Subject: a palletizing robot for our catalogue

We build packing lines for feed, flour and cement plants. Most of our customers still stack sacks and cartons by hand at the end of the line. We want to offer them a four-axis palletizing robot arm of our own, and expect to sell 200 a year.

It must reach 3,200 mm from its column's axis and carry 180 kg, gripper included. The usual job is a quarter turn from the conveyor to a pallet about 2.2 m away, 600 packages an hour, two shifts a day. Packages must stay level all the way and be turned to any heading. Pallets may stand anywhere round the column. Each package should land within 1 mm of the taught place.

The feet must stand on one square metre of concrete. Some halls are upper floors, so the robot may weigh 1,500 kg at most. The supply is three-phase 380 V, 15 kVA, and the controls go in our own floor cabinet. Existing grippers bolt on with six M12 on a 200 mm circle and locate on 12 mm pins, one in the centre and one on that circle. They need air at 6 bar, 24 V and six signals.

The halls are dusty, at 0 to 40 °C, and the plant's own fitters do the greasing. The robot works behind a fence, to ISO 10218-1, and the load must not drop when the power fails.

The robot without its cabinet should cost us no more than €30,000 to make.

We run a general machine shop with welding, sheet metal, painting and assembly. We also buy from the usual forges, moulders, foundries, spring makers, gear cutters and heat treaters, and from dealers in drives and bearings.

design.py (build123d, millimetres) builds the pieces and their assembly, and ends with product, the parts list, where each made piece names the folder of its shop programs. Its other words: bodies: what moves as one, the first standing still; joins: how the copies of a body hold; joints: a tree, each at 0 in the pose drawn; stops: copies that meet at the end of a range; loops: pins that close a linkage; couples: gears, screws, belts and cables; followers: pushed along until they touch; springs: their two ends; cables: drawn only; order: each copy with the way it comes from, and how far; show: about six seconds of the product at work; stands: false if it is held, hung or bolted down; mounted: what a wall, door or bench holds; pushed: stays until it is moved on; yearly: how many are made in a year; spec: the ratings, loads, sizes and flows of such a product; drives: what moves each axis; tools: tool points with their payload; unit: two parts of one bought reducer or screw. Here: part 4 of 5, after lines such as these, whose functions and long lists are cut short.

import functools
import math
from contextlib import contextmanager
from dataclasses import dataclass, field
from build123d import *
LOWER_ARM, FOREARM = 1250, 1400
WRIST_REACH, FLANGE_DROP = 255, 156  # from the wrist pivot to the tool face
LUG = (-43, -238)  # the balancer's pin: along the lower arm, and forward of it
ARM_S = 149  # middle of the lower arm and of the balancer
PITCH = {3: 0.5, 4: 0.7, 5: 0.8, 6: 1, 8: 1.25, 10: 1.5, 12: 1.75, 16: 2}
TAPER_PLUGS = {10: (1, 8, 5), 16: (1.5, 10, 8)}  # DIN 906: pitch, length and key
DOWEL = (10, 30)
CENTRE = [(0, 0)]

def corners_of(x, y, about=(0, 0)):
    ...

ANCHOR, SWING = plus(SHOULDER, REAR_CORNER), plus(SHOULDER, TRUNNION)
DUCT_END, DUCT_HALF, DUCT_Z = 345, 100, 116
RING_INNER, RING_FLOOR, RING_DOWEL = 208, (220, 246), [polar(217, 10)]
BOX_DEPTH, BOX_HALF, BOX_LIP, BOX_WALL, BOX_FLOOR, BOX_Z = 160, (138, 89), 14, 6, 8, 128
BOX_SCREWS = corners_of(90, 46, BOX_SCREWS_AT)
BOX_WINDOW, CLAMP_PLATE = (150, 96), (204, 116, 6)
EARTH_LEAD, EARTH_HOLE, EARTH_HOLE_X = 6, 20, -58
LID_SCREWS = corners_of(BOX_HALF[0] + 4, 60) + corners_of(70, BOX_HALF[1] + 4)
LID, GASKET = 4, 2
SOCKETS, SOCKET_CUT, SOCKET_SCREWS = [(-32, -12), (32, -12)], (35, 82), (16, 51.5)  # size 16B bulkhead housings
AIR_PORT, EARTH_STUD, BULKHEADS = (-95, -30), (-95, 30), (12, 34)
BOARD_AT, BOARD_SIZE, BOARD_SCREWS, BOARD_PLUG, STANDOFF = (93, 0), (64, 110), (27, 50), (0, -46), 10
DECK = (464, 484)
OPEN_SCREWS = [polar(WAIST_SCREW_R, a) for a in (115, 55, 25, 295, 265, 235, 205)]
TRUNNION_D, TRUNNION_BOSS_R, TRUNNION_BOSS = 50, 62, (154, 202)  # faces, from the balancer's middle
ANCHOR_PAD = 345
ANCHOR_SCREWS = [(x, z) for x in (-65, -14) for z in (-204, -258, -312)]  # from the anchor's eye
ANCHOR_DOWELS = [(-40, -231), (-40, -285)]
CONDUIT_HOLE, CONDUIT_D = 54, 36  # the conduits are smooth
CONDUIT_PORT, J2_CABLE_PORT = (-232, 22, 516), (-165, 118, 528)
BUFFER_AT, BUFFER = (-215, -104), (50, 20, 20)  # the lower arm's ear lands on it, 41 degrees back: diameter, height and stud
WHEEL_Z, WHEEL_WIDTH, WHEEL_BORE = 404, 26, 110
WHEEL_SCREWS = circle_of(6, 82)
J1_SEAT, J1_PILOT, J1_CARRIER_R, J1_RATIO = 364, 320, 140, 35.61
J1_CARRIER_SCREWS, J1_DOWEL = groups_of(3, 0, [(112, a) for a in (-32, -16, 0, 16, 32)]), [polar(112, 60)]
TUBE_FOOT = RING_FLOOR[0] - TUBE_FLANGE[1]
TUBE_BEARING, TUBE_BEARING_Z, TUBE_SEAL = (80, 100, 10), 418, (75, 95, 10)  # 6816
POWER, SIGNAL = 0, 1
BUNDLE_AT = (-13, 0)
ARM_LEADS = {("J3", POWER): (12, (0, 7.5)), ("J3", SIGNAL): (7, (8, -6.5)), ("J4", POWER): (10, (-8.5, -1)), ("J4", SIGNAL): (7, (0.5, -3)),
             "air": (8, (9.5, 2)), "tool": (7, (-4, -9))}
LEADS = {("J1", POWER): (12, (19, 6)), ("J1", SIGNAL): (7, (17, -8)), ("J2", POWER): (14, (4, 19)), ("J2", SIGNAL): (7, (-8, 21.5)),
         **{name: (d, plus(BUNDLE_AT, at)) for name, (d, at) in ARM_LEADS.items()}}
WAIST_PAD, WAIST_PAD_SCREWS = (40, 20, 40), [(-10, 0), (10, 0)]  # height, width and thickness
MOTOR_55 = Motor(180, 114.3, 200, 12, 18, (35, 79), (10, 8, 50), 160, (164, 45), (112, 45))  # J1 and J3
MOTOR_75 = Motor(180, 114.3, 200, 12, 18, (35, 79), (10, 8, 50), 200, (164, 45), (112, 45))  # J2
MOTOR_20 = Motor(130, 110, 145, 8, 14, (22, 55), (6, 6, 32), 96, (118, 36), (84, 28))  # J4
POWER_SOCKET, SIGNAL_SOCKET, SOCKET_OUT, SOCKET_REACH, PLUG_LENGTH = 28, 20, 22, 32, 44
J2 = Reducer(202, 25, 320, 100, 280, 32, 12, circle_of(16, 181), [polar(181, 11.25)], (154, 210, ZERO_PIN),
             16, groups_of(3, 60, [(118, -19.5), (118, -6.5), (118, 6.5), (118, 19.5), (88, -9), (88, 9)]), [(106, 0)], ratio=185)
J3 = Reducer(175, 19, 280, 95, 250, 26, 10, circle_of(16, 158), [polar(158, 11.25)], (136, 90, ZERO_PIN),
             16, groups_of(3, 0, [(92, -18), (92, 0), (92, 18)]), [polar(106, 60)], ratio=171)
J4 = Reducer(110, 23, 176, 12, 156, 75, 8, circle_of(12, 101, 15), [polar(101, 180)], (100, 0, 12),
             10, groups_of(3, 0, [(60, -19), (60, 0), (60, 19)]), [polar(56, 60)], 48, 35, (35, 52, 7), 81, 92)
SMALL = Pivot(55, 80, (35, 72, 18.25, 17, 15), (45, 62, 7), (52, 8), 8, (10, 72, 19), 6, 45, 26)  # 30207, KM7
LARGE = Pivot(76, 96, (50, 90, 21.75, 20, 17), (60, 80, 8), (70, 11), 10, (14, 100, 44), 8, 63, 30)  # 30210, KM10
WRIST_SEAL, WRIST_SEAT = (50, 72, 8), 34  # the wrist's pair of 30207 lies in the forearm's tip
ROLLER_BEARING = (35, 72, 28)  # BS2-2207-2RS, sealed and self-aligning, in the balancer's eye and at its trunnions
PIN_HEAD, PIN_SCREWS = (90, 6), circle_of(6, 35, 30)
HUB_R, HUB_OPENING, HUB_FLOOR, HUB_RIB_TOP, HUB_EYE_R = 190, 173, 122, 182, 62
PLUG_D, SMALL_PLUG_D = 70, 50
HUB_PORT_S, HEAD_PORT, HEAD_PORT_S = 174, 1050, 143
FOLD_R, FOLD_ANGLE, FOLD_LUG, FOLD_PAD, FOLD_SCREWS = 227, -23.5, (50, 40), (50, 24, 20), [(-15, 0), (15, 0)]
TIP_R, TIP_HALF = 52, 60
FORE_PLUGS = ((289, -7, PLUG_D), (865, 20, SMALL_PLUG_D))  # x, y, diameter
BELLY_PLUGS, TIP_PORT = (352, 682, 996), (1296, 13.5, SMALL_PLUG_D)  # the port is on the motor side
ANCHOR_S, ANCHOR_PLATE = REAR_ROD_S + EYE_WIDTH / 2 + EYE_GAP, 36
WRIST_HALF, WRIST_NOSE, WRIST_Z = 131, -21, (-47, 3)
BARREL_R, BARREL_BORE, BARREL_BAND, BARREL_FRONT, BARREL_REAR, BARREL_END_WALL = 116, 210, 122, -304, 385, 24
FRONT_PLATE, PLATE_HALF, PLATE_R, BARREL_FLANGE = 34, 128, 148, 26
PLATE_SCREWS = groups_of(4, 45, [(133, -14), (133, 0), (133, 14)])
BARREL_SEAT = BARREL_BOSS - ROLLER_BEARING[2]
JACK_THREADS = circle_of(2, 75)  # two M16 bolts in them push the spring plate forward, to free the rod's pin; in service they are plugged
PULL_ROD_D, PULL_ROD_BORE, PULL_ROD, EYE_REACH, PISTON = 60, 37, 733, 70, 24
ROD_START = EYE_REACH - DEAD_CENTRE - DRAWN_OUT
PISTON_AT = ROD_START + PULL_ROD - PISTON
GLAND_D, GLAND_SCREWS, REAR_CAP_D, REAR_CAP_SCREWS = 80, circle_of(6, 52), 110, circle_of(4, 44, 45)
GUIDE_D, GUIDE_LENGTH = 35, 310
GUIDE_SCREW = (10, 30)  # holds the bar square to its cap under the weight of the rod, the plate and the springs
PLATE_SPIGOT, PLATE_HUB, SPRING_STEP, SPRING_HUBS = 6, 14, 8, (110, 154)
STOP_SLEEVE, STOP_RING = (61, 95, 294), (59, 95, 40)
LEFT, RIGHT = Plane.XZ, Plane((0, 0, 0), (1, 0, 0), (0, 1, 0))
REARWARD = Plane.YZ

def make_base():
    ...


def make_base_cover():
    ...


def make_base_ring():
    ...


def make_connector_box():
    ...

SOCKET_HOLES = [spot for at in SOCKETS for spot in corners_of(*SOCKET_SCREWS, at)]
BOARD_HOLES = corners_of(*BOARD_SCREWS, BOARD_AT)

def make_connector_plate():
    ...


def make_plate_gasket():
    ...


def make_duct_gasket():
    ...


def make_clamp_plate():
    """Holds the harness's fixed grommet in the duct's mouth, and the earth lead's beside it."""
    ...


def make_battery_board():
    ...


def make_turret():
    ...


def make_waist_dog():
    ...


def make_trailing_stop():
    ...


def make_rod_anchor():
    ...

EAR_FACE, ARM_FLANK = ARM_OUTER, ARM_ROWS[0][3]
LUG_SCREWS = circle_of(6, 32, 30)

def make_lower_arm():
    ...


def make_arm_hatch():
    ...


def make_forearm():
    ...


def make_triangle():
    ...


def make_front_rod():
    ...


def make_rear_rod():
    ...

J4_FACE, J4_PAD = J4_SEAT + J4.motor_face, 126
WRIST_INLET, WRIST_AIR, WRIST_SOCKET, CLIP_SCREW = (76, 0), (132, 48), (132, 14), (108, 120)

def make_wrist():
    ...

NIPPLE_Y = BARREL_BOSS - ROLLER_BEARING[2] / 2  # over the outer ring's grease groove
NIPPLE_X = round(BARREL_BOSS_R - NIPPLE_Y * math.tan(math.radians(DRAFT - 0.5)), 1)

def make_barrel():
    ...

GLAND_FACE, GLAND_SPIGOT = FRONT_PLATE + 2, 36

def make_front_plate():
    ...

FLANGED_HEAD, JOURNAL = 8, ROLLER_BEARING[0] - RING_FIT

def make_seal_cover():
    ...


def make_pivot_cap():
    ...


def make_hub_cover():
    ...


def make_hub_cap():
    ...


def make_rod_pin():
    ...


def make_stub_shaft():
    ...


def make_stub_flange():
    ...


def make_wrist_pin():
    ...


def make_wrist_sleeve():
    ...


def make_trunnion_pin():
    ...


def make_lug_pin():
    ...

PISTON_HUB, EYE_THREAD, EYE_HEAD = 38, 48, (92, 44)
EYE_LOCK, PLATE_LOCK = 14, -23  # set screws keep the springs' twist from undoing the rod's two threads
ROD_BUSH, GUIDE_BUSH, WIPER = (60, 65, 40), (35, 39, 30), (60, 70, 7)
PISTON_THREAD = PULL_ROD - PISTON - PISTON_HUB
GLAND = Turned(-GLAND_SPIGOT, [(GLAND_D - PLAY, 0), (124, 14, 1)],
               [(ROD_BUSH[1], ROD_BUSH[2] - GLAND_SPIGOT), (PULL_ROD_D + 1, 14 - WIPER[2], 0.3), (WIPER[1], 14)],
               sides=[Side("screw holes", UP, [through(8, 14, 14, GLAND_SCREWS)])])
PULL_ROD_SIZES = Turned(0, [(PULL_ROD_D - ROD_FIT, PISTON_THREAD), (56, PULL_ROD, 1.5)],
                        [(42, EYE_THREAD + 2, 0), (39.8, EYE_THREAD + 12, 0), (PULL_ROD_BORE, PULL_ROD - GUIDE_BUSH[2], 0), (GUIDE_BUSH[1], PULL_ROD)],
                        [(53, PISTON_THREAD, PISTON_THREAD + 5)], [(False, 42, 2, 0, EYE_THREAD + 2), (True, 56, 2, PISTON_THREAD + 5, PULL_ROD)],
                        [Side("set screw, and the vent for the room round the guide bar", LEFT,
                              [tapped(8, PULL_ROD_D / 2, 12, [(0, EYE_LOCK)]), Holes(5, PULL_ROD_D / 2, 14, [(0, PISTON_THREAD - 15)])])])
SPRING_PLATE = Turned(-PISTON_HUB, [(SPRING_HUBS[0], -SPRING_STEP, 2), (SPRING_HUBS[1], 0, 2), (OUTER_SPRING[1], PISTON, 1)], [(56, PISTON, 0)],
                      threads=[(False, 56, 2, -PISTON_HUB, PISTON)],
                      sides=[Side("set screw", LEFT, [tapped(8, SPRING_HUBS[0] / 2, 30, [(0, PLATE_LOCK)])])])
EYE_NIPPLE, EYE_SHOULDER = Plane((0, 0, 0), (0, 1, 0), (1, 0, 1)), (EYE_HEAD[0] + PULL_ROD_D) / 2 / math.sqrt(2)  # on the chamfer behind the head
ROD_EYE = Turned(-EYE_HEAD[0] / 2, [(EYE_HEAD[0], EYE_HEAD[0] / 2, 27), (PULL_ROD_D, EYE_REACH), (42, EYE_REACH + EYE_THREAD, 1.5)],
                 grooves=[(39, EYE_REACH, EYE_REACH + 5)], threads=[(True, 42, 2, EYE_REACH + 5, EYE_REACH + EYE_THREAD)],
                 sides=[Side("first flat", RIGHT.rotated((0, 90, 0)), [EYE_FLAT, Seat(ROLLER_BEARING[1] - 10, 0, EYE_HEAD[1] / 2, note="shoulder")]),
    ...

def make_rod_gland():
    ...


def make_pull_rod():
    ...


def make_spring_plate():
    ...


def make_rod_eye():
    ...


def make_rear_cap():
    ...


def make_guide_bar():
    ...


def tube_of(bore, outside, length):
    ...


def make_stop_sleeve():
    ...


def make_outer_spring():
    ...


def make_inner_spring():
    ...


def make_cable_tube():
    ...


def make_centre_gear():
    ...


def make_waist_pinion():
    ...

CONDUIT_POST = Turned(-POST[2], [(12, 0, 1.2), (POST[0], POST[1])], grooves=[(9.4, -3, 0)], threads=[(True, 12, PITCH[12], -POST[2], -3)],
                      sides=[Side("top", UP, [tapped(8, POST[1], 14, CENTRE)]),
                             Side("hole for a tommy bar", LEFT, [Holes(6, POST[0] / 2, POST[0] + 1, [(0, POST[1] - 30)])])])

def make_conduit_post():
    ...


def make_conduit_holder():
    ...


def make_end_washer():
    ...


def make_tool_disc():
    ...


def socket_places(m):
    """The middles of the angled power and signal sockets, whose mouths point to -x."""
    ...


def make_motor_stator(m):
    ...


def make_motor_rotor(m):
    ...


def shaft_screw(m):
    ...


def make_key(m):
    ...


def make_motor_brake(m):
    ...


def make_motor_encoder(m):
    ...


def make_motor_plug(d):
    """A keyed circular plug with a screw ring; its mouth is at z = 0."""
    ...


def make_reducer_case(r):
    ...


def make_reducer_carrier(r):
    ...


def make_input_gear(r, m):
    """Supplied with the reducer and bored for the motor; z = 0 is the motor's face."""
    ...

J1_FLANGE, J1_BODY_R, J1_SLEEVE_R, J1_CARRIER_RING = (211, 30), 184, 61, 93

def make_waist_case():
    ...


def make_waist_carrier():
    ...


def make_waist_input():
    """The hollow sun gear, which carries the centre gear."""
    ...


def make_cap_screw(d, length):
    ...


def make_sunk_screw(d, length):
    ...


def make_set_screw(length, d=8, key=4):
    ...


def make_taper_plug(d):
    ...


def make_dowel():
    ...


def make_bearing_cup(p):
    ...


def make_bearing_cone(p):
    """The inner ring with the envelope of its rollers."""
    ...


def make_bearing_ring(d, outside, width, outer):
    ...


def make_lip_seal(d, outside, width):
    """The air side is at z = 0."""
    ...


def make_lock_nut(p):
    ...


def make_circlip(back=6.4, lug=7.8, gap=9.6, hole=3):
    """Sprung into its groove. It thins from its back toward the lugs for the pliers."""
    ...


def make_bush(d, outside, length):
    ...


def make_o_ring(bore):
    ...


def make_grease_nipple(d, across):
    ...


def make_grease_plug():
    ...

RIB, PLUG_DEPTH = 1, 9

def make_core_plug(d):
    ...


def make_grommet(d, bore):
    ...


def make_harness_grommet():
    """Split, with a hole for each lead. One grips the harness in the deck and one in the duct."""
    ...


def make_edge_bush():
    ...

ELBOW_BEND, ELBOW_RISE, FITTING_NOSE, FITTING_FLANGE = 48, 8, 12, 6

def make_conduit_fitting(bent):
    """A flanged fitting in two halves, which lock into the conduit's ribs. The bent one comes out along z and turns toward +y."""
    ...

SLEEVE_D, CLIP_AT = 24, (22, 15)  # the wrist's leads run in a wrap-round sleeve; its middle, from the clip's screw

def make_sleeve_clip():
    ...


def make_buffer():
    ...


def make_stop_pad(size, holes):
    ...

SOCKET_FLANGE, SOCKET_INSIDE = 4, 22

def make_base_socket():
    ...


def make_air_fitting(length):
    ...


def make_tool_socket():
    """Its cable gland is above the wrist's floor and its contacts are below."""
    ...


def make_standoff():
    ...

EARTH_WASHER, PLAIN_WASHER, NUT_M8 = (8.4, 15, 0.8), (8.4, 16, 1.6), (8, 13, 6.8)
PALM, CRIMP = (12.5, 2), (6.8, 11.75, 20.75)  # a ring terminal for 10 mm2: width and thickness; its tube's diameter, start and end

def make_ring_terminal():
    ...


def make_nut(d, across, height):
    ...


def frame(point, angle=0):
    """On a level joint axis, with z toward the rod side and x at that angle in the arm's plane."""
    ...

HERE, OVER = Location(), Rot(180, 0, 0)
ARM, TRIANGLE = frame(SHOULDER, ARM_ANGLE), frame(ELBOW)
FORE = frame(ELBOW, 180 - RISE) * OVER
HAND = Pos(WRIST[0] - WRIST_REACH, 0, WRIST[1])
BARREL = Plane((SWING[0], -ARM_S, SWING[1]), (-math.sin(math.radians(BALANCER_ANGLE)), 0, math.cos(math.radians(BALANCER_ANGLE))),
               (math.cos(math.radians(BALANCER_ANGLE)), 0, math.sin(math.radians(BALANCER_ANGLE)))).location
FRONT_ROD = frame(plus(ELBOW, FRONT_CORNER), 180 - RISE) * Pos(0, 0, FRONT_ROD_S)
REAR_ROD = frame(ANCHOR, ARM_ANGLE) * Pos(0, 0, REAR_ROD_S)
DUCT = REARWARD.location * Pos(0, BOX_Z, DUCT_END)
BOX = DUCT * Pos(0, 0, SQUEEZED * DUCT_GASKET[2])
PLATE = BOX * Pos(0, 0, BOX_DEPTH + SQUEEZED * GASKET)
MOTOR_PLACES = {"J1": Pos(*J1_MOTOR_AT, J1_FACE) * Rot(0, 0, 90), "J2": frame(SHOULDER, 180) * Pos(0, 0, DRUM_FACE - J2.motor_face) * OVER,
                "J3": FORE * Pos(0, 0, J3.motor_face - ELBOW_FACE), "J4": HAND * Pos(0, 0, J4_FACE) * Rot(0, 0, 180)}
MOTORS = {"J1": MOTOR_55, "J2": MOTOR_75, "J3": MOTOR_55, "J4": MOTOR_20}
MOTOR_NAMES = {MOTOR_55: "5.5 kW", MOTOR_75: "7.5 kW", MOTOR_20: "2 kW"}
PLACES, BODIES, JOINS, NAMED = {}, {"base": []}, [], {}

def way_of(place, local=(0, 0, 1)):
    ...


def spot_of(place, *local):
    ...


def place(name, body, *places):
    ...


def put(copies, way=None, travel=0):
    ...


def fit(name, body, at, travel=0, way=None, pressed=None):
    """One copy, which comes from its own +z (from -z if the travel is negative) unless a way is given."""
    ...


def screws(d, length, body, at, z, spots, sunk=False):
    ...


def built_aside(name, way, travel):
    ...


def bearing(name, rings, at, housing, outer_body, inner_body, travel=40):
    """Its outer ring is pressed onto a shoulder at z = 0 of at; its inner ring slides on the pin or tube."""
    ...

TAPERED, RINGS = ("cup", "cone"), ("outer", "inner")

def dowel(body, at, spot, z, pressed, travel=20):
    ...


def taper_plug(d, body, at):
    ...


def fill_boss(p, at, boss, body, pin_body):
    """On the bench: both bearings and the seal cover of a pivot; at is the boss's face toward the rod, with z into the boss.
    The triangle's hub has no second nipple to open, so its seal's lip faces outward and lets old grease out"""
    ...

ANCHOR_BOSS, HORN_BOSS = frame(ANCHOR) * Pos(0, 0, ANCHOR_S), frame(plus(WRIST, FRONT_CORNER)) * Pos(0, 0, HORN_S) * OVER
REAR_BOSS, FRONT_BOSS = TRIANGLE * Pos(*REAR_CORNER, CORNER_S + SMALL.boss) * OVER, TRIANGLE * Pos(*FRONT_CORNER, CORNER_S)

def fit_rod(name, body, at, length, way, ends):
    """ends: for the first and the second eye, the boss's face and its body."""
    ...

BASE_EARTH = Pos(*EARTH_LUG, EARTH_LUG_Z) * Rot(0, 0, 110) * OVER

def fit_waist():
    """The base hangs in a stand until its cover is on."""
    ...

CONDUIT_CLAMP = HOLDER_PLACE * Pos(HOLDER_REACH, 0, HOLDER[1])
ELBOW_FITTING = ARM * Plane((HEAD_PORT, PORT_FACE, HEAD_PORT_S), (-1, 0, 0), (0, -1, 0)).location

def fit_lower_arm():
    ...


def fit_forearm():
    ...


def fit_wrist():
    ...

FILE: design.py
def fit_balancer():
    plate, rod, piston = BARREL * Pos(0, 0, BARREL_FRONT) * OVER, BARREL * Pos(0, 0, ROD_START), BARREL * Pos(0, 0, PISTON_AT)
    gland, eye, cap = plate * Pos(0, 0, GLAND_FACE), rod * Pos(0, 0, -EYE_REACH), BARREL * Pos(0, 0, BARREL_REAR - 8)
    with built_aside("balancer", way_of(BARREL), 800):
        barrel = fit("Barrel", "barrel", BARREL)
        for side, y in ((LEFT, -NIPPLE_Y), (RIGHT, NIPPLE_Y)):
            bearing(22207, RINGS, BARREL * side.location * Pos(0, 0, BARREL_SEAT), barrel, "barrel", "turret")
            fit("Grease nipple", "barrel", BARREL * REARWARD.location * Pos(y, 0, NIPPLE_X + 0.2), 10)
        with built_aside("guide", way_of(BARREL), GUIDE_LENGTH + 20):
            fit("Rear cap", "barrel", cap)
            fit("Guide bar", "barrel", cap * Pos(0, 0, -2), -20)
            screws(*GUIDE_SCREW, "barrel", cap, 8, CENTRE, sunk=True)
        screws(6, 20, "barrel", cap, 8, REAR_CAP_SCREWS, sunk=True)
        with built_aside("pull rod", way_of(plate), 800):
            tube = fit("Pull rod", "pull rod", rod)
            fit("Guide bush", "pull rod", rod * Pos(0, 0, PULL_ROD - GUIDE_BUSH[2]), 35, pressed=tube)
            fit("Spring plate", "pull rod", piston, 70)
            fit("Set screw M8x20", "pull rod", piston * Pos(0, 0, PLATE_LOCK) * LEFT.location * Pos(0, 0, 56 / 2 + 20), 30)
            fit("Stop sleeve", "pull rod", piston * Pos(0, 0, -PISTON_HUB) * OVER, PISTON_THREAD + 5)
            fit("Stop ring", "pull rod", piston * Pos(0, 0, -PISTON_HUB - STOP_SLEEVE[2]) * OVER, PISTON_THREAD - STOP_SLEEVE[2] + 5, pressed=tube)
        for name in ("Inner spring", "Outer spring"):
            fit(name, "barrel", BARREL * Pos(0, 0, BARREL_FRONT + PLATE_SPIGOT), -840)
        fit("Front plate", "barrel", plate, 120)  # closed in a press
        screws(12, 45, "barrel", plate, FRONT_PLATE - 12, PLATE_SCREWS)
        with built_aside("gland", way_of(plate), 110):
            housing = fit("Rod gland", "barrel", gland)
            fit("Rod bush", "barrel", gland * Pos(0, 0, GLAND.start), -45, pressed=housing)
            fit("Rod wiper", "barrel", gland * Pos(0, 0, 14) * OVER, -12, pressed=housing)
        screws(8, 30, "barrel", gland, 14, GLAND_SCREWS)
        with built_aside("eye", way_of(plate), 55):
            head = fit("Rod eye", "pull rod", eye)
            bearing(22207, RINGS, eye * LEFT.location * Pos(0, 0, -ROLLER_BEARING[2] / 2), head, "pull rod", "lower arm")
            fit("Circlip", "pull rod", eye * LEFT.location * Pos(0, 0, ROLLER_BEARING[2] / 2), 15)
            fit("Grease nipple", "pull rod", eye * EYE_NIPPLE.location * Pos(0, 0, EYE_SHOULDER), 10)
        fit("Set screw M8x8", "pull rod", rod * Pos(0, 0, EYE_LOCK) * LEFT.location * Pos(0, 0, 42 / 2 + 8), 12)
    for at in (frame(SWING) * Pos(0, 0, ARM_S) * OVER, frame(SWING) * Pos(0, 0, ARM_S)):
        fit("Trunnion pin", "turret", at, 95)
        screws(6, 20, "turret", at, TRUNNION_BOSS[1] + FLANGED_HEAD, PIN_SCREWS)
    fit("Lug pin", "lower arm", ARM * Pos(*LUG), 145)  # two jack bolts hold the rod 24 mm off its rest until the pin is in
    screws(6, 20, "lower arm", ARM * Pos(*LUG), EAR_FACE + FLANGED_HEAD, LUG_SCREWS)
    for spot in JACK_THREADS:
        taper_plug(16, "barrel", BARREL * Pos(*spot, BARREL_REAR))


def fit_linkage():
    anchor = frame(ANCHOR)
    for spot in ANCHOR_DOWELS:
        dowel("turret", anchor, spot, ANCHOR_PAD, "Turret-1")
    with built_aside("anchor", way_of(anchor), 25):
        fill_boss(SMALL, ANCHOR_BOSS, fit("Rod anchor", "turret", anchor), "turret", "rear rod")
    screws(16, 55, "turret", anchor, ANCHOR_PAD + ANCHOR_PLATE - 6, ANCHOR_SCREWS)
    fit_rod("Rear rod", "rear rod", REAR_ROD, LOWER_ARM, [1, 0, 0], [(ANCHOR_BOSS, "turret"), (REAR_BOSS, "triangle")])
    fit_rod("Front rod", "front rod", FRONT_ROD, FOREARM, [0, 0, 1], [(FRONT_BOSS, "triangle"), (HORN_BOSS, "wrist")])


BOARD = PLATE * Pos(*BOARD_AT, -STANDOFF) * OVER
STUD = PLATE * Pos(*EARTH_STUD) * OVER
STUD_NUT = EARTH_WASHER[2] + NUT_M8[2]
# One terminal for the lead to the base, and one for the sockets' earth contacts
STUD_TERMINALS = [STUD * Pos(0, 0, STUD_NUT + k * PALM[1]) * Rot(0, 0, angle) for k, angle in enumerate((90, -20))]
DUCT_GROMMET = BOX * Pos(0, DUCT_Z - BOX_Z, BOX_FLOOR) * OVER * Rot(0, 0, 75)
EARTH_GROMMET = BOX * Pos(EARTH_HOLE_X, DUCT_Z - BOX_Z, BOX_FLOOR) * OVER


def fit_connector_box():
    fit("Duct gasket", "base", DUCT, 10)
    fit("Connector box", "base", BOX, 20)
    with built_aside("harness clamp", [1, 0, 0], BOX_DEPTH + 5):
        plate = fit("Clamp plate", "base", BOX * Pos(0, 0, BOX_FLOOR))
        fit("Harness grommet", "base", DUCT_GROMMET, 15, pressed=plate)
        fit("Earth grommet", "base", EARTH_GROMMET, 15, pressed=plate)
    screws(8, 30, "base", BOX, BOX_FLOOR + CLAMP_PLATE[2], BOX_SCREWS)
    fit("Plate gasket", "base", BOX * Pos(0, 0, BOX_DEPTH), 10)
    with built_aside("connector plate", [1, 0, 0], 60):
        fit("Connector plate", "base", PLATE)
        for name, spot in zip(("Motor socket", "Signal socket"), SOCKETS):
            fit(name, "base", PLATE * Pos(*spot, LID), 35)
        screws(4, 8, "base", PLATE, LID + SOCKET_FLANGE, SOCKET_HOLES)
        fit("Base air fitting", "base", PLATE * Pos(*AIR_PORT, LID), 25)
        fit("Bulkhead nut", "base", PLATE * Pos(*AIR_PORT) * OVER, 15)
        screws(8, 30, "base", PLATE, LID, [EARTH_STUD])
        fit("Earth washer", "base", STUD, 30)
        fit("Earth nut", "base", STUD * Pos(0, 0, EARTH_WASHER[2]), 30)
        for at in STUD_TERMINALS:
            fit("Ring terminal", "base", at, 22)
        fit("Plain washer", "base", STUD * Pos(0, 0, STUD_NUT + 2 * PALM[1]), 18)
        fit("Earth nut", "base", STUD * Pos(0, 0, STUD_NUT + 2 * PALM[1] + PLAIN_WASHER[2]), 18)
        put(place("Standoff", "base", *[PLATE * Pos(*spot) * OVER for spot in BOARD_HOLES]), [-1, 0, 0], 10)
        fit("Battery board", "base", BOARD, 10)
        screws(3, 6, "base", BOARD, 1.6, corners_of(*BOARD_SCREWS))
    screws(5, 16, "base", PLATE, LID, LID_SCREWS)


for stage in (fit_waist, fit_lower_arm, fit_forearm, fit_wrist, fit_balancer, fit_linkage, fit_connector_box):
    stage()


# ---- Harness. Each lead is made up and tested with its plug on. Every hole on its way is 50 or more, and grommets, conduits and fittings close round it.
# A way is a list of (body, point, direction)

def on(body, at, *rows):
    """Stations from rows of x, y, z and a direction, in the frame at."""
    return [(body, Vector(*spot_of(at, *row[:3])), Vector(*way_of(at, row[3:])).normalized()) for row in rows]


def strand(way, across, offset):
    """One lead of a bundle, which keeps its place in the section along the way."""
    stations, across = [], Vector(*across)
    for body, point, heading in way:
        across = (across - heading * across.dot(heading)).normalized()
        stations.append((body, point + across * offset[0] + heading.cross(across) * offset[1], heading))
    return stations


def cable(d, finish, way):
    return {"d": d, "finish": finish, "through": [[body, [round(v, 2) for v in point], [round(v, 3) for v in heading]] for body, point, heading in way]}


def into_plug(axis, body, kind):
    x, y, z = socket_places(MOTORS[axis])[kind]
    return on(body, MOTOR_PLACES[axis], (x - SOCKET_REACH + 10 - PLUG_LENGTH, y, z, 1, 0, 0))


def contact(kind, row):
    return on("base", PLATE, (SOCKETS[kind][0], SOCKETS[kind][1] + 15 * row - 30, LID - SOCKET_INSIDE, 0, 0, -1))


# Between its two grommets the harness lies in a loop on the base's cover and rises through the tube. It is 1.4 m long there, so that
# the waist twists it by 130 degrees a metre; its cables are made for 180.
WAIST_WAY = (on("base", DUCT_GROMMET, (0, 0, -PLUG_DEPTH, 0, 0, 1))
             + on("base", HERE, (280, 0, DUCT_Z, -1, 0, 0), (150, -100, 72, -0.6, -0.75, -0.3), (-30, -205, 42, -1, 0, 0), (-150, -190, 42, -0.9, 0.4, 0),
                  (-205, -95, 42, 0, 1, 0), (-110, 0, 46, 1, 0, 0.1), (0, 0, 165, 0, 0, 1), (0, 0, TUBE_FOOT + 20, 0, 0, 1)))
DECK_WAY = on("turret", HERE, (*BUNDLE_AT, DECK[1], 0, 0, 1), (-72, 8, 546, -1, 0.15, 0), (-176, 20, 521, -1, 0.05, -0.15))
SHOULDER_CONDUIT = (on("turret", HERE, (*CONDUIT_PORT, -1, 0, 0), (-356, -76, 483, -0.25, -1, -0.2), (-366, -222, 529, 0, -0.75, 0.95))
                    + on("lower arm", ARM, (9, 0, 244, 0.95, 0, -0.35), (HUB_OPENING + 4, 0, HUB_PORT_S, 1, 0, 0)))
ARM_WAY = (on("lower arm", ARM, (420, 0, 156, 1, 0, -0.05), (930, -6, HEAD_PORT_S, 1, -0.1, 0))
           + on("lower arm", ELBOW_FITTING, (0, 0, -15, 0, 0, 1), (0, 0, ELBOW_RISE, 0, 0, 1),
                (0, ELBOW_BEND * (1 - 0.5 ** 0.5), ELBOW_RISE + ELBOW_BEND * 0.5 ** 0.5, 0, 1, 1)))
# 530 of it hang free between its two fittings. Over the elbow's range it bends to a radius of 114 at least.
ELBOW_CONDUIT = (on("lower arm", ELBOW_FITTING, (0, ELBOW_BEND, ELBOW_RISE + ELBOW_BEND, 0, 1, 0))
                 + on("lower arm", ARM, (1068, -224, -6, 0.4, -0.45, -0.8), (1162, -258, -107, 0.7, 0.2, -0.65))
                 + on("forearm", FORE, (-166, -66, 208, 0.75, -0.2, 0.7))
                 + on("forearm", CONDUIT_CLAMP, (0, 0, 0, 0, 0, 1), (0, 0, FITTING_FLANGE + FITTING_NOSE, 0, 0, 1)))
TO_THE_ELBOW = DECK_WAY + SHOULDER_CONDUIT + ARM_WAY + ELBOW_CONDUIT
# From the elbow on, the wrist's four leads share a sleeve. It crosses the wrist pivot in a loop about that axis, held at both ends.
SLEEVE_LEADS = {("J4", POWER): (5, 0), ("J4", SIGNAL): (-1, -6.6), "air": (-2.6, 5.6), "tool": (-6.9, -1.2)}
SLEEVE_WAY = (on("forearm", FORE, (-100, -78, 404, 0.3, 0.55, 0.8), (-12, 48, 424, 0.8, 0.45, -0.35), (160, 22, 250, 0.65, 0, -0.75),
                 (*FORE_PLUGS[0][:2], 90, 0, 0, -1), (375, -5, 4, 1, 0, 0), (800, 16, 4, 1, 0.05, -0.04), (1222, 18, -14, 1, -0.06, 0),
                 (*TIP_PORT[:2], TIP_HALF - 6, 0, 0, 1), (*TIP_PORT[:2], 158, 0, 0, 1))
              + on("wrist", HAND, (245, 273, 13, -1, 0, 0.04))
              + on("wrist", HAND * Pos(*CLIP_SCREW, WRIST_Z[1]), (CLIP_AT[0], 38, CLIP_AT[1], 0, -1, 0), (CLIP_AT[0], -8, CLIP_AT[1], 0, -1, 0)))

def up_the_waist(name):
    """Laid out from the deck's grommet back to the duct's."""
    (x, y), back = LEADS[name][1], [(body, point, -heading) for body, point, heading in WAIST_WAY[::-1]]
    return [(body, point, -heading) for body, point, heading in strand(back, (1, 0, 0), (x, -y))[::-1]]


def turret_lead(axis, kind, row, *rows):
    d, slot = LEADS[axis, kind]
    return cable(d, "black rubber", contact(kind, row) + up_the_waist((axis, kind)) + on("turret", HERE, (*slot, DECK[1], 0, 0, 1), *rows)
                 + into_plug(axis, "turret", kind))


def arm_lead(name, start, end):
    d, offset = ARM_LEADS[name]
    sleeved = strand(SLEEVE_WAY, (0, 0, 1), SLEEVE_LEADS[name]) if name in SLEEVE_LEADS else []
    return cable(d, "black rubber", start + up_the_waist(name) + strand(TO_THE_ELBOW, (1, 0, 0), offset) + sleeved + end)


def through_port(dx):
    return (J2_CABLE_PORT[0] + dx, *J2_CABLE_PORT[1:], 0, 1, 0)


def crimp_of(terminal, way):
    return on("base", terminal, (CRIMP[2], 0, CRIMP[0] / 2, way, 0, 0))


# Supply rails, all from the floor cabinet through the two sockets on the base:
#   motor bus    4 servo drives on 3 x 380 V, 15 kVA. J1 and J3 5.5 kW, 21 A, peak 52 A for 3 s, 4 x 2.5 mm2;
#                J2 7.5 kW, 26 A, peak 65 A, 4 x 4 mm2; J4 2 kW, 8 A, peak 20 A, 4 x 1.5 mm2
#   brakes       24 V DC, 1 A each, from the drives' brake outputs behind the safety relay; one pair in each power cable
#   encoders     5 V DC, 0.2 A each, from the drives; the signal cables carry it with the serial pair, the winding's thermistor and the backup pair
#   backup       3.6 V, 0.1 mA for each encoder, from two fused lithium cells on the battery board, through its lead to the signal socket
#   gripper      24 V DC, 2 A, with three outputs for its valves and three inputs for its sensors, from the signal socket to the socket in the wrist
#   earth        each power cable's green-yellow core, bonded to the stud on the connector plate, and 10 mm2 from there to a bare lug in the base
#   air          6 bar, in an 8 mm hose from the plate to the bulkhead fitting in the wrist
# The stop buttons and the gate switch work the cabinet's safety relay on two channels: it takes the drives' torque off and drops the brakes.
# So does the cabinet's safety controller, which reads the angles of both arms from the encoders of J2 and J3.
CABLES = [
    turret_lead("J1", POWER, 0, (46, 34, 556, 0.6, 0.4, 0.7), (98, 54, 620, 0.3, 0.1, 1)),
    turret_lead("J1", SIGNAL, 0, (22, 34, 566, 0.1, 0.7, 0.7), (70, 62, 672, 0.3, 0.1, 1)),
    turret_lead("J2", POWER, 1, (-50, 40, 548, -1, 0.3, 0.1), through_port(7), (-165, 240, 540, -0.15, 1, 0.35), (-215, 310, 618, -0.65, 0.35, 0.7)),
    turret_lead("J2", SIGNAL, 1, (-44, 50, 522, -0.9, 0.45, 0.1), (-130, 62, 524, -1, 0.2, 0), through_port(-9), (-182, 270, 540, -0.15, 1, 0.35),
                (-228, 356, 640, -0.6, 0.25, 0.8)),
    arm_lead(("J3", POWER), contact(POWER, 4), on("forearm", FORE, (-106, -142, 396, 0, -1, 0), (-108, -186, 345, 0, 0, -1), (-108, -146, 276, 0, 1, -0.15))
             + into_plug("J3", "forearm", POWER)),
    arm_lead(("J3", SIGNAL), contact(SIGNAL, 2), on("forearm", FORE, (-96, -54, 384, 0.3, 1, 0), (-84, -20, 348, 0, 0, -1), (-90, -52, 316.5, 0, -1, 0))
             + into_plug("J3", "forearm", SIGNAL)),
    arm_lead(("J4", POWER), contact(POWER, 3), on("wrist", HAND, (126, 74, 64, -0.15, 0, 1)) + into_plug("J4", "wrist", POWER)),
    arm_lead(("J4", SIGNAL), contact(SIGNAL, 3), on("wrist", HAND, (134, 64, 72, -0.1, -0.1, 1)) + into_plug("J4", "wrist", SIGNAL)),
    arm_lead("tool", contact(SIGNAL, 4), on("wrist", HAND, (142, 50, 26, 0, -1, 0), (*WRIST_SOCKET, J4_FACE + 12, 0, 0, -1))),
    arm_lead("air", on("base", PLATE, (*AIR_PORT, -8, 0, 0, -1)), on("wrist", HAND, (124, 75, 25, 0.1, -1, 0), (*WRIST_AIR, J4_FACE + 12, 0, 0, -1))),
    cable(CONDUIT_D, "black plastic", SHOULDER_CONDUIT),
    cable(CONDUIT_D, "black plastic", ELBOW_CONDUIT),
    cable(SLEEVE_D, "black plastic", SLEEVE_WAY),
    cable(4, "grey plastic", on("base", BOARD, (*BOARD_PLUG, 8, 0, 0, 1), (BOARD_PLUG[0] - 24, BOARD_PLUG[1] + 12, 36, -1, 0.5, 0))
          + on("base", PLATE, (SOCKETS[1][0] + 12, SOCKETS[1][1] + 34, LID - SOCKET_INSIDE, 0, 0, 1))),
    cable(EARTH_LEAD, "green plastic", crimp_of(STUD_TERMINALS[1], 1) + on("base", PLATE, (-49, 62, -28, 0.65, 0.35, -0.75), (-27, 45, -44, 0.25, -1, 0.1),
                                                                  (SOCKETS[0][0] + 6, SOCKETS[0][1] + 36, LID - SOCKET_INSIDE, 0, 0, 1))),
    cable(EARTH_LEAD, "green plastic", crimp_of(STUD_TERMINALS[0], 1) + on("base", PLATE, (-88, -14, -44, 0.25, 0, -1))
          + on("base", EARTH_GROMMET, (0, 0, -PLUG_DEPTH, 0, 0, 1), (0, 0, 0, 0, 0, 1))
          + on("base", HERE, (250, EARTH_HOLE_X, 100, -1, 0, -0.7), (226, -66, 56, 0, -0.5, -1)) + crimp_of(BASE_EARTH, -1))]


def copies(name, piece):
    return [at * piece for at in PLACES[name]]


if __name__ == "__main__":
    assembly = Compound(children=[
        *copies("Base", make_base()),  # Base
        *copies("Base ring", make_base_ring()),  # Base ring
        *copies("Turret", make_turret()),  # Turret
        *copies("Rod anchor", make_rod_anchor()),  # Rod anchor
        *copies("Lower arm", make_lower_arm()),  # Lower arm
        *copies("Forearm", make_forearm()),  # Forearm
        *copies("Wrist", make_wrist()),  # Wrist
        *copies("Triangle", make_triangle()),  # Triangle
        *copies("Rear rod", make_rear_rod()),  # Rear rod
        *copies("Front rod", make_front_rod()),  # Front rod
        *copies("Barrel", make_barrel()),  # Barrel
        *copies("Front plate", make_front_plate()),  # Front plate
        *copies("Connector box", make_connector_box()),  # Connector box
        *copies("Centre gear", make_centre_gear()),  # Centre gear
        *copies("Waist pinion", make_waist_pinion()),  # Waist pinion
        *copies("End washer", make_end_washer()),  # End washer
        *copies("Cable tube", make_cable_tube()),  # Cable tube
        *copies("Stub shaft", make_stub_shaft()),  # Stub shaft
        *copies("Stub flange", make_stub_flange()),  # Stub flange
        *copies("Hub cover", make_hub_cover()),  # Hub cover
        *copies("Hub cap", make_hub_cap()),  # Hub cap
        *copies("Tool disc", make_tool_disc()),  # Tool disc
        *copies("Wrist pin", make_wrist_pin()),  # Wrist pin
        *copies("Wrist sleeve", make_wrist_sleeve()),  # Wrist sleeve
        *copies("Rod pin", make_rod_pin()),  # Rod pin
        *copies("Seal cover", make_seal_cover()),  # Seal cover
        *copies("Pivot cap", make_pivot_cap()),  # Pivot cap
        *copies("Rear cap", make_rear_cap()),  # Rear cap
        *copies("Guide bar", make_guide_bar()),  # Guide bar
        *copies("Pull rod", make_pull_rod()),  # Pull rod
        *copies("Spring plate", make_spring_plate()),  # Spring plate
        *copies("Stop sleeve", make_stop_sleeve()),  # Stop sleeve
        *copies("Rod gland", make_rod_gland()),  # Rod gland
        *copies("Rod eye", make_rod_eye()),  # Rod eye
        *copies("Trunnion pin", make_trunnion_pin()),  # Trunnion pin
        *copies("Lug pin", make_lug_pin()),  # Lug pin
        *copies("Inner spring", make_inner_spring()),  # Inner spring
        *copies("Outer spring", make_outer_spring()),  # Outer spring
        *copies("Arm hatch", make_arm_hatch()),  # Arm hatch
        *copies("Base cover", make_base_cover()),  # Base cover
        *copies("Connector plate", make_connector_plate()),  # Connector plate
        *copies("Clamp plate", make_clamp_plate()),  # Clamp plate
        *copies("Plate gasket", make_plate_gasket()),  # Plate gasket
        *copies("Battery board", make_battery_board()),  # Battery board
        *copies("Duct gasket", make_duct_gasket()),  # Duct gasket
        *copies("Conduit post", make_conduit_post()),  # Conduit post
        *copies("Conduit holder", make_conduit_holder()),  # Conduit holder
        *copies("Waist dog", make_waist_dog()),  # Waist dog
        *copies("Trailing stop", make_trailing_stop()),  # Trailing stop
        *copies("Motor 5.5 kW stator", make_motor_stator(MOTOR_55)),  # Motor 5.5 kW stator
        *copies("Motor 5.5 kW rotor", make_motor_rotor(MOTOR_55)),  # Motor 5.5 kW rotor
        *copies("Motor 5.5 kW brake", make_motor_brake(MOTOR_55)),  # Motor 5.5 kW brake
        *copies("Motor 5.5 kW encoder", make_motor_encoder(MOTOR_55)),  # Motor 5.5 kW encoder
        *copies("Motor 7.5 kW stator", make_motor_stator(MOTOR_75)),  # Motor 7.5 kW stator
        *copies("Motor 7.5 kW rotor", make_motor_rotor(MOTOR_75)),  # Motor 7.5 kW rotor
        *copies("Motor 7.5 kW brake", make_motor_brake(MOTOR_75)),  # Motor 7.5 kW brake
        *copies("Motor 7.5 kW encoder", make_motor_encoder(MOTOR_75)),  # Motor 7.5 kW encoder
        *copies("Motor 2 kW stator", make_motor_stator(MOTOR_20)),  # Motor 2 kW stator
        *copies("Motor 2 kW rotor", make_motor_rotor(MOTOR_20)),  # Motor 2 kW rotor
        *copies("Motor 2 kW brake", make_motor_brake(MOTOR_20)),  # Motor 2 kW brake
        *copies("Motor 2 kW encoder", make_motor_encoder(MOTOR_20)),  # Motor 2 kW encoder
        *copies("J1 reducer case", make_waist_case()),  # J1 reducer case
        *copies("J1 reducer carrier", make_waist_carrier()),  # J1 reducer carrier
        *copies("J1 input gear", make_waist_input()),  # J1 input gear
        *copies("J2 reducer case", make_reducer_case(J2)),  # J2 reducer case
        *copies("J2 input gear", make_input_gear(J2, MOTORS["J2"])),  # J2 input gear
        *copies("J2 reducer carrier", make_reducer_carrier(J2)),  # J2 reducer carrier
        *copies("J3 reducer case", make_reducer_case(J3)),  # J3 reducer case
        *copies("J3 input gear", make_input_gear(J3, MOTORS["J3"])),  # J3 input gear
        *copies("J3 reducer carrier", make_reducer_carrier(J3)),  # J3 reducer carrier
        *copies("J4 reducer case", make_reducer_case(J4)),  # J4 reducer case
        *copies("J4 input gear", make_input_gear(J4, MOTORS["J4"])),  # J4 input gear
        *copies("J4 reducer carrier", make_reducer_carrier(J4)),  # J4 reducer carrier
        *copies("Bearing 30207 cup", make_bearing_cup(SMALL)),  # Bearing 30207 cup
        *copies("Bearing 30207 cone", make_bearing_cone(SMALL)),  # Bearing 30207 cone
        *copies("Bearing 30210 cup", make_bearing_cup(LARGE)),  # Bearing 30210 cup
        *copies("Bearing 30210 cone", make_bearing_cone(LARGE)),  # Bearing 30210 cone
        *copies("Bearing 6816 outer", make_bearing_ring(*TUBE_BEARING, True)),  # Bearing 6816 outer
        *copies("Bearing 6816 inner", make_bearing_ring(*TUBE_BEARING, False)),  # Bearing 6816 inner
        *copies("Bearing 22207 outer", make_bearing_ring(*ROLLER_BEARING, True)),  # Bearing 22207 outer
        *copies("Bearing 22207 inner", make_bearing_ring(*ROLLER_BEARING, False)),  # Bearing 22207 inner
        *copies("Lock nut KM7", make_lock_nut(SMALL)),  # Lock nut KM7
        *copies("Lock nut KM10", make_lock_nut(LARGE)),  # Lock nut KM10
        *copies("Circlip", make_circlip()),  # Circlip
        *copies("Dowel", make_dowel()),  # Dowel
        *copies("Earth nut", make_nut(*NUT_M8)),  # Earth nut
        *copies("Bulkhead nut", make_nut(16, 24, 8)),  # Bulkhead nut
        *copies("Key 10x8x50", make_key(MOTOR_55)),  # Key 10x8x50
        *copies("Key 6x6x32", make_key(MOTOR_20)),  # Key 6x6x32
        *copies("Rod bush", make_bush(*ROD_BUSH)),  # Rod bush
        *copies("Guide bush", make_bush(*GUIDE_BUSH)),  # Guide bush
        *copies("Rod wiper", make_lip_seal(*WIPER)),  # Rod wiper
        *copies("Grease plug", make_grease_plug()),  # Grease plug
        *copies("Taper plug M10", make_taper_plug(10)),  # Taper plug M10
        *copies("Taper plug M16", make_taper_plug(16)),  # Taper plug M16
        *copies("Grease nipple", make_grease_nipple(6, 7)),  # Grease nipple
        *copies("Large grease nipple", make_grease_nipple(10, 11)),  # Large grease nipple
        *copies("Shoulder buffer", make_buffer()),  # Shoulder buffer
        *copies("Stop ring", tube_of(*STOP_RING)),  # Stop ring
        *copies("Elbow stop pad", make_stop_pad(FOLD_PAD, FOLD_SCREWS)),  # Elbow stop pad
        *copies("Waist stop pad", make_stop_pad(WAIST_PAD, WAIST_PAD_SCREWS)),  # Waist stop pad
        *copies("Core plug 70", make_core_plug(PLUG_D)),  # Core plug 70
        *copies("Core plug 50", make_core_plug(SMALL_PLUG_D)),  # Core plug 50
        *copies("Conduit grommet", make_grommet(CONDUIT_HOLE, CONDUIT_D)),  # Conduit grommet
        *copies("Forearm grommet", make_grommet(PLUG_D, SLEEVE_D)),  # Forearm grommet
        *copies("Tip grommet", make_grommet(TIP_PORT[2], SLEEVE_D)),  # Tip grommet
        *copies("Harness grommet", make_harness_grommet()),  # Harness grommet
        *copies("Earth grommet", make_grommet(EARTH_HOLE, EARTH_LEAD)),  # Earth grommet
        *copies("Edge bush", make_edge_bush()),  # Edge bush
        *copies("Conduit elbow", make_conduit_fitting(True)),  # Conduit elbow
        *copies("Conduit clamp", make_conduit_fitting(False)),  # Conduit clamp
        *copies("Sleeve clip", make_sleeve_clip()),  # Sleeve clip
        *copies("Power plug", make_motor_plug(POWER_SOCKET)),  # Power plug
        *copies("Signal plug", make_motor_plug(SIGNAL_SOCKET)),  # Signal plug
        *copies("Motor socket", make_base_socket()),  # Motor socket
        *copies("Signal socket", make_base_socket()),  # Signal socket
        *copies("Base air fitting", make_air_fitting(BULKHEADS[0])),  # Base air fitting
        *copies("Wrist air fitting", make_air_fitting(BULKHEADS[1])),  # Wrist air fitting
        *copies("Tool socket", make_tool_socket()),  # Tool socket
        *copies("Earth washer", tube_of(*EARTH_WASHER)),  # Earth washer
        *copies("Plain washer", tube_of(*PLAIN_WASHER)),  # Plain washer
        *copies("Ring terminal", make_ring_terminal()),  # Ring terminal
        *copies("Standoff", make_standoff()),  # Standoff
        *copies("Set screw M8x20", make_set_screw(20)),  # Set screw M8x20
        *copies("Set screw M8x8", make_set_screw(8)),  # Set screw M8x8
        *copies("Lip seal 35x52x7", make_lip_seal(35, 52, 7)),  # Lip seal 35x52x7
        *copies("Lip seal 45x62x7", make_lip_seal(45, 62, 7)),  # Lip seal 45x62x7
        *copies("Lip seal 50x72x8", make_lip_seal(50, 72, 8)),  # Lip seal 50x72x8
        *copies("Lip seal 60x80x8", make_lip_seal(60, 80, 8)),  # Lip seal 60x80x8
        *copies("Lip seal 70x90x10", make_lip_seal(70, 90, 10)),  # Lip seal 70x90x10
        *copies("Lip seal 75x95x10", make_lip_seal(75, 95, 10)),  # Lip seal 75x95x10
        *copies("O-ring 57x3", make_o_ring(57)),  # O-ring 57x3
        *copies("O-ring 81x3", make_o_ring(81)),  # O-ring 81x3
        *copies("O-ring 115x3", make_o_ring(115)),  # O-ring 115x3
        *copies("O-ring 119x3", make_o_ring(119)),  # O-ring 119x3
        *copies("O-ring 139x3", make_o_ring(139)),  # O-ring 139x3
        *copies("O-ring 183x3", make_o_ring(183)),  # O-ring 183x3
        *copies("O-ring 287x3", make_o_ring(287)),  # O-ring 287x3
        *copies("O-ring 327x3", make_o_ring(327)),  # O-ring 327x3
        *copies("Screw M3x6", make_cap_screw(3, 6)),  # Screw M3x6
        *copies("Screw M4x8", make_cap_screw(4, 8)),  # Screw M4x8
        *copies("Screw M5x12", make_cap_screw(5, 12)),  # Screw M5x12
        *copies("Screw M5x16", make_cap_screw(5, 16)),  # Screw M5x16
        *copies("Screw M6x12", make_cap_screw(6, 12)),  # Screw M6x12
        *copies("Screw M6x20", make_cap_screw(6, 20)),  # Screw M6x20
        *copies("Screw M6x40", make_cap_screw(6, 40)),  # Screw M6x40
        *copies("Screw M8x12", make_cap_screw(8, 12)),  # Screw M8x12
        *copies("Screw M8x16", make_cap_screw(8, 16)),  # Screw M8x16
        *copies("Screw M8x25", make_cap_screw(8, 25)),  # Screw M8x25
        *copies("Screw M8x30", make_cap_screw(8, 30)),  # Screw M8x30
        *copies("Screw M8x40", make_cap_screw(8, 40)),  # Screw M8x40
        *copies("Screw M10x25", make_cap_screw(10, 25)),  # Screw M10x25
        *copies("Screw M10x30", make_cap_screw(10, 30)),  # Screw M10x30
        *copies("Screw M10x45", make_cap_screw(10, 45)),  # Screw M10x45
        *copies("Screw M12x35", make_cap_screw(12, 35)),  # Screw M12x35
        *copies("Screw M12x45", make_cap_screw(12, 45)),  # Screw M12x45
        *copies("Screw M16x55", make_cap_screw(16, 55)),  # Screw M16x55
        *copies("Screw M16x60", make_cap_screw(16, 60)),  # Screw M16x60
        *copies("Screw M16x70", make_cap_screw(16, 70)),  # Screw M16x70
        *copies("Screw M16x100", make_cap_screw(16, 100)),  # Screw M16x100
        *copies("Sunk screw M6x20", make_sunk_screw(6, 20)),  # Sunk screw M6x20
        *copies("Sunk screw M10x30", make_sunk_screw(*GUIDE_SCREW)),  # Sunk screw M10x30
    ])


def thread(male, d, pitch, z0, z1, at=(0, 0)):
    return {"male": male, "d": d, "pitch": pitch, "from": [round(v, 3) for v in (*at, z0)], "to": [round(v, 3) for v in (*at, z1)]}


def tapped_holes(d, z0, z1, spots):
    return [thread(False, d, PITCH[d], z0, z1, at) for at in spots]


def made(name, material, finish, sizes=None):
    planned = {"threads": [thread(*each) for each in sizes.threads]} if sizes else {}
    return {name: {"folder": name.lower().replace(" ", "_"), "material": material, "finish": finish, **planned}}


def bought(name, title, material, finish, grams, threads=()):
    return {name: {"bought": title, "material": material, "finish": finish, "grams": grams, **({"threads": list(threads)} if threads else {})}}


def socket_thread(d, at):
    return {"male": True, "d": d, "pitch": 1.5, "from": [-SOCKET_REACH, *at[1:]], "to": [10 - SOCKET_REACH, *at[1:]]}


def motor_pieces(m, rating, grams):
    name, (power, signal) = "Motor " + MOTOR_NAMES[m], socket_places(m)
    encoder = "absolute encoder" if m is MOTOR_20 else "safety-rated absolute encoder"  # for the limits on both arms' angles
    title = f"AC servo motor {MOTOR_NAMES[m]} 380 V, {rating}, 3000 rpm at most, with thermal protector, 24 V brake and {encoder}, flange {m.square}"
    return (bought(name + " stator", title, STEEL, BLACK, grams[0])
            | bought(name + " rotor", title, STEEL, "steel", grams[1], tapped_holes(shaft_screw(m), -m.shaft[1], 24 - m.shaft[1], CENTRE))
            | bought(name + " brake", title, STEEL, BLACK, grams[2], [socket_thread(POWER_SOCKET, power)])
            | bought(name + " encoder", title, "aluminium A380", BLACK, grams[3], [socket_thread(SIGNAL_SOCKET, signal)]))


def reducer_pieces(axis, r, size, finish, grams):
    title = f"cycloidal reducer size {size}, ratio {r.ratio}, with main bearings and input gear"
    return (bought(axis + " reducer case", title, STEEL, finish, grams[0]) | bought(axis + " input gear", title, STEEL, "steel", grams[2])
            | bought(axis + " reducer carrier", title, STEEL, finish, grams[1], tapped_holes(r.out_screw, r.out, r.out - 26, r.out_holes)))


def bearing_pieces(number, p, grams):
    title = "taper roller bearing {}, {} x {} x {}".format(number, *p.bearing)
    return bought(f"Bearing {number} cup", title, BEARING_STEEL, "steel", grams[0]) | bought(f"Bearing {number} cone", title, BEARING_STEEL, "steel", grams[1])


def standard_pieces():
    pieces = {}
    for name in PLACES:
        kind, size = name.rpartition(" ")[::2]
        if kind in ("Screw", "Sunk screw"):
            pieces[name] = {"bought": f"{'ISO4762' if kind == 'Screw' else 'ISO10642'} {size}", "finish": "blackened steel"}
        if kind == "Set screw":
            pieces[name] = {"bought": "ISO4026 " + size}
        if kind == "Taper plug":
            d = int(size[1:])
            pitch, length, key = TAPER_PLUGS[d]
            pieces |= bought(name, f"taper screw plug DIN906 {size}x{pitch:g}, steel, hexagon socket {key}", "mild steel S235", "blackened steel",
                             round(d * d * length / 210), [thread(True, d, pitch, 0, -length)])
        if kind == "O-ring":
            pieces[name] = {"bought": "ORING " + size}
        if kind == "Lip seal":  # fluoro rubber on the motors' shafts, a dust lip on the open pivots
            d = int(size.split("x")[0])
            form, rubber = ("AS", "NBR") if d in (SMALL.seal[0], WRIST_SEAL[0]) else ("A", "NBR" if d == TUBE_SEAL[0] else "FKM")
            pieces |= bought(name, f"rotary shaft seal {size.replace('x', ' x ')}, type {form}, {rubber}", "rubber " + rubber, "black rubber", round(0.7 * d))
    return pieces


IRON, ALLOY, NBR = "ductile iron", "aluminium A356", "rubber NBR"
STEEL, TOUGH, GEAR_STEEL, BEARING_STEEL = "steel C45", "alloy steel 42CrMo4", "case-hardening steel 16MnCr5", "bearing steel 100Cr6"
YELLOW, GREY, DARK, BLACK = "#f6b80c paint", "#7d7e80 paint", "#4b4b49 paint", "black paint"
WAIST_REDUCER = f"hollow cycloidal reducer size 320, ratio {J1_RATIO}, with main bearings and hollow input gear"
PIECES = [
    made("Base", IRON, GREY), made("Base ring", IRON, GREY), made("Turret", IRON, YELLOW), made("Rod anchor", IRON, YELLOW), made("Lower arm", IRON, YELLOW),
    made("Forearm", ALLOY, YELLOW), made("Wrist", ALLOY, YELLOW),
    made("Triangle", IRON, YELLOW), made("Rear rod", IRON, YELLOW), made("Front rod", IRON, YELLOW), made("Barrel", IRON, YELLOW),
    made("Front plate", IRON, YELLOW), made("Connector box", ALLOY, GREY),
    made("Centre gear", GEAR_STEEL, "steel"), made("Waist pinion", GEAR_STEEL, "steel"), made("End washer", STEEL, "blackened steel"),
    made("Cable tube", STEEL, "blackened steel"),
    made("Stub shaft", TOUGH, "steel"), made("Stub flange", STEEL, YELLOW), made("Hub cover", STEEL, YELLOW),
    made("Hub cap", STEEL, YELLOW), made("Tool disc", STEEL, YELLOW),
    made("Wrist pin", TOUGH, YELLOW), made("Wrist sleeve", TOUGH, "steel"), made("Rod pin", TOUGH, "blackened steel"),
    made("Seal cover", STEEL, "blackened steel"), made("Pivot cap", STEEL, YELLOW),
    made("Rear cap", STEEL, YELLOW), made("Guide bar", "hardened shaft steel", "steel"), made("Pull rod", STEEL, "chrome", PULL_ROD_SIZES),
    made("Spring plate", STEEL, "blackened steel", SPRING_PLATE), made("Stop sleeve", "aluminium 6061-T6", "aluminium"),
    made("Rod gland", STEEL, YELLOW), made("Rod eye", TOUGH, "blackened steel", ROD_EYE), made("Trunnion pin", TOUGH, "blackened steel"),
    made("Lug pin", TOUGH, "blackened steel"),
    made("Inner spring", "spring steel", "blackened steel"), made("Outer spring", "spring steel", "blackened steel"),
    made("Arm hatch", "mild steel S235", DARK), made("Base cover", "mild steel S235", GREY), made("Connector plate", "mild steel S235", GREY),
    made("Plate gasket", NBR, "black rubber"), made("Battery board", "FR4", "green plastic"),
    made("Duct gasket", NBR, "black rubber"), made("Conduit post", STEEL, "blackened steel", CONDUIT_POST),
    made("Conduit holder", "mild steel S235", "blackened steel"), made("Clamp plate", "mild steel S235", "blackened steel"),
    made("Waist dog", TOUGH, "blackened steel"), made("Trailing stop", TOUGH, "blackened steel"),
    motor_pieces(MOTOR_55, "35 N m, peak 88", (14500, 5500, 3400, 600)), motor_pieces(MOTOR_75, "48 N m, peak 119", (18500, 7000, 3400, 600)),
    motor_pieces(MOTOR_20, "9.6 N m, peak 24", (5200, 2000, 1500, 300)),
    bought("J1 reducer case", WAIST_REDUCER, STEEL, BLACK, 42000, tapped_holes(16, J1_SEAT, J1_SEAT - J1_FLANGE[1], OPEN_SCREWS)),
    bought("J1 reducer carrier", WAIST_REDUCER, STEEL, BLACK, 38000, tapped_holes(16, RING_FLOOR[1], RING_FLOOR[1] + 32, J1_CARRIER_SCREWS)),
    bought("J1 input gear", WAIST_REDUCER, STEEL, "steel", 5000, tapped_holes(8, WHEEL_Z, WHEEL_Z - 16, WHEEL_SCREWS)),
    reducer_pieces("J2", J2, 700, BLACK, (35000, 55000, 1600)), reducer_pieces("J3", J3, 450, BLACK, (21000, 36000, 1600)),
    reducer_pieces("J4", J4, 80, DARK, (5500, 7500, 350)),
    bearing_pieces(30207, SMALL, (110, 220)), bearing_pieces(30210, LARGE, (180, 360)),
    *[bought(f"Bearing 6816 {ring}", "ball bearing 6816, 80 x 100 x 10", BEARING_STEEL, "steel", grams) for ring, grams in zip(RINGS, (70, 80))],
    *[bought(f"Bearing 22207 {ring}", "sealed spherical roller bearing BS2-2207-2RS, 35 x 72 x 28, with grease groove", BEARING_STEEL, "steel", grams)
      for ring, grams in zip(RINGS, (200, 320))],
    bought("Lock nut KM7", "bearing lock nut KM7 M35x1.5, self-locking", STEEL, "steel", 70, [thread(False, SMALL.bearing[0], 1.5, 0, SMALL.nut[1])]),
    bought("Lock nut KM10", "bearing lock nut KM10 M50x1.5, self-locking", STEEL, "steel", 150, [thread(False, LARGE.bearing[0], 1.5, 0, LARGE.nut[1])]),
    {"Circlip": {"bought": "bore circlip DIN 472 72 x 2.5, groove 75 x 2.65", "material": "spring steel", "finish": "blackened steel", "grams": 20,
                 "flexible": True}},
    {"Dowel": {"bought": "ISO2338 {}x{}".format(*DOWEL)}, "Earth nut": {"bought": "ISO4032 M8"}, "Plain washer": {"bought": "ISO7089 M8"},
     "Bulkhead nut": {"bought": "ISO4035 M16x1.5"}},
    bought("Key 10x8x50", "parallel key DIN 6885 A 10 x 8 x 50", STEEL, "steel", 30),
    bought("Key 6x6x32", "parallel key DIN 6885 A 6 x 6 x 32", STEEL, "steel", 9),
    *[bought(name, "wrapped composite bush {} x {} x {}".format(*size), "mild steel strip with sintered bronze and PTFE lining", "steel", grams)
      for name, size, grams in (("Rod bush", ROD_BUSH, 150), ("Guide bush", GUIDE_BUSH, 52))],
    bought("Rod wiper", "rod wiper 60 x 70 x 7, NBR", NBR, "black rubber", 12),
    bought("Grease plug", "screw plug DIN 908 M10x1 with sealing ring", STEEL, "zinc steel", 7, [thread(True, 10, 1, 0, -8)]),
    bought("Grease nipple", "grease nipple DIN 71412 A M6", STEEL, "zinc steel", 3, [thread(True, 6, 1, 0, -5.5)]),
    bought("Large grease nipple", "grease nipple DIN 71412 A M10x1", STEEL, "zinc steel", 6, [thread(True, 10, 1, 0, -5.5)]),
    bought("Shoulder buffer", "polyurethane buffer 50 x 20 with M10 stud", "TPU", "black rubber", 80, [thread(True, 10, 1.5, 0, -BUFFER[2])]),
    bought("Stop ring", "polyurethane spring ring 95 x 59 x 40, 90 Shore A", "TPU", "black rubber", 210),
    bought("Elbow stop pad", "polyurethane stop pad 50 x 24 x 20 on a steel back, for two M6", "TPU", "black rubber", 70),
    bought("Waist stop pad", "polyurethane stop pad 40 x 20 x 40 on a steel back, for two M6", "TPU", "black rubber", 70),
    bought("Core plug 70", "rubber blanking plug 70", NBR, "black rubber", 25), bought("Core plug 50", "rubber blanking plug 50", NBR, "black rubber", 14),
    bought("Conduit grommet", "split conduit grommet 54 for NW29", NBR, "black rubber", 14),
    bought("Forearm grommet", "split cable grommet 70", NBR, "black rubber", 32), bought("Tip grommet", "split cable grommet 50", NBR, "black rubber", 14),
    bought("Harness grommet", "split multi-cable grommet 64 with strain relief", NBR, "black rubber", 28),

    bought("Earth grommet", "split cable grommet 20", NBR, "black rubber", 3),
    bought("Edge bush", "split snap bush 64, edge protection", "PA6", "black plastic", 20),
    bought("Conduit elbow", "divisible flanged conduit elbow 90 degrees for NW29", "PA6", "black plastic", 95),
    bought("Conduit clamp", "divisible flanged conduit fitting for NW29", "PA6", "black plastic", 42),
    bought("Sleeve clip", "rubber-lined P-clip DIN 3016, 24 x 15, for M6", "steel DC01", "zinc steel", 16),
    bought("Power plug", "circular motor plug, 8 poles, keyed, 630 V 30 A, 75 A for 3 s", "zinc", BLACK, 130, [thread(False, POWER_SOCKET, 1.5, 0, 10)]),
    bought("Signal plug", "circular encoder plug, 12 poles, keyed", "zinc", BLACK, 60, [thread(False, SIGNAL_SOCKET, 1.5, 0, 10)]),
    bought("Motor socket", "heavy-duty bulkhead socket size 16B, four modules of 3 x 40 A and 4 x 10 A, 690 V", "aluminium A380", "grey paint", 330),
    bought("Signal socket", "heavy-duty bulkhead socket size 16B, 72-pole insert 250 V 10 A", "aluminium A380", "grey paint", 290),
    bought("Base air fitting", "bulkhead push-in fitting 8 mm, M16x1.5, short", "brass C360", "nickel", 25, [thread(True, 16, 1.5, 0, -BULKHEADS[0])]),
    bought("Wrist air fitting", "bulkhead push-in fitting 8 mm, M16x1.5, long", "brass C360", "nickel", 45, [thread(True, 16, 1.5, 0, -BULKHEADS[1])]),
    bought("Tool socket", "circular connector M12 A, 8 pins, 30 V 2 A, bulkhead M16x1.5 with cable gland", "brass C360", "nickel", 50,
           [thread(True, 16, 1.5, 0, -BULKHEADS[1])]),
    bought("Ring terminal", "bare ring terminal 10 mm2, M8", "copper, tinned", "tin", 3.4),
    bought("Earth washer", "toothed lock washer DIN 6797 A 8.4", "spring steel", "zinc steel", 1),
    bought("Standoff", "hexagon standoff M3 x 10 + 4, male-female", "brass C360", "nickel", 2,
           [thread(True, 3, 0.5, 0, -LID), thread(False, 3, 0.5, STANDOFF, STANDOFF - 7)]),
    standard_pieces()]


def level_hinge(name, on_body, moves, point, s, span, **more):
    return {"name": name, "type": "hinge", "on": on_body, "moves": moves, "at": [point[0], -s, point[1]], "axis": [0, 1, 0], "range": span, **more}


def rotor_hinge(axis, on_body):
    at = MOTOR_PLACES[axis]
    return {"name": axis + " rotor", "type": "hinge", "on": on_body, "moves": axis + " rotor", "at": spot_of(at), "axis": way_of(at)}


def geared(axis, joint, ratio):
    return {"follows": axis + " rotor", "drive": joint, "ratio": ratio, "between": [axis + " input gear-1", axis + " reducer carrier-1"], "unit": True}


def loop(first, second, point, s):
    return {"between": [first, second], "at": [point[0], -s, point[1]], "axis": [0, 1, 0]}


def spring(name, step):
    return {"copy": name + "-1", "from": ["barrel", spot_of(BARREL, 0, 0, BARREL_FRONT + PLATE_SPIGOT)],
            "to": ["pull rod", spot_of(BARREL, 0, 0, PISTON_AT - step)]}


TOOL_POINT = spot_of(HAND, 0, 0, -FLANGE_DROP)
product = {
    "name": "Four-axis palletizing robot",
    "yearly": 200,
    "pieces": {name: entry for group in PIECES for name, entry in group.items()},
    "bodies": BODIES,
    # All screws are class 12.9. But for the two earth screws they go in with thread-locker, which also seals the connector plate's tapped holes.
    # Keys and dowels are drawn at their nominal size, though they sit tight (P9, m6)
    "joins": JOINS,
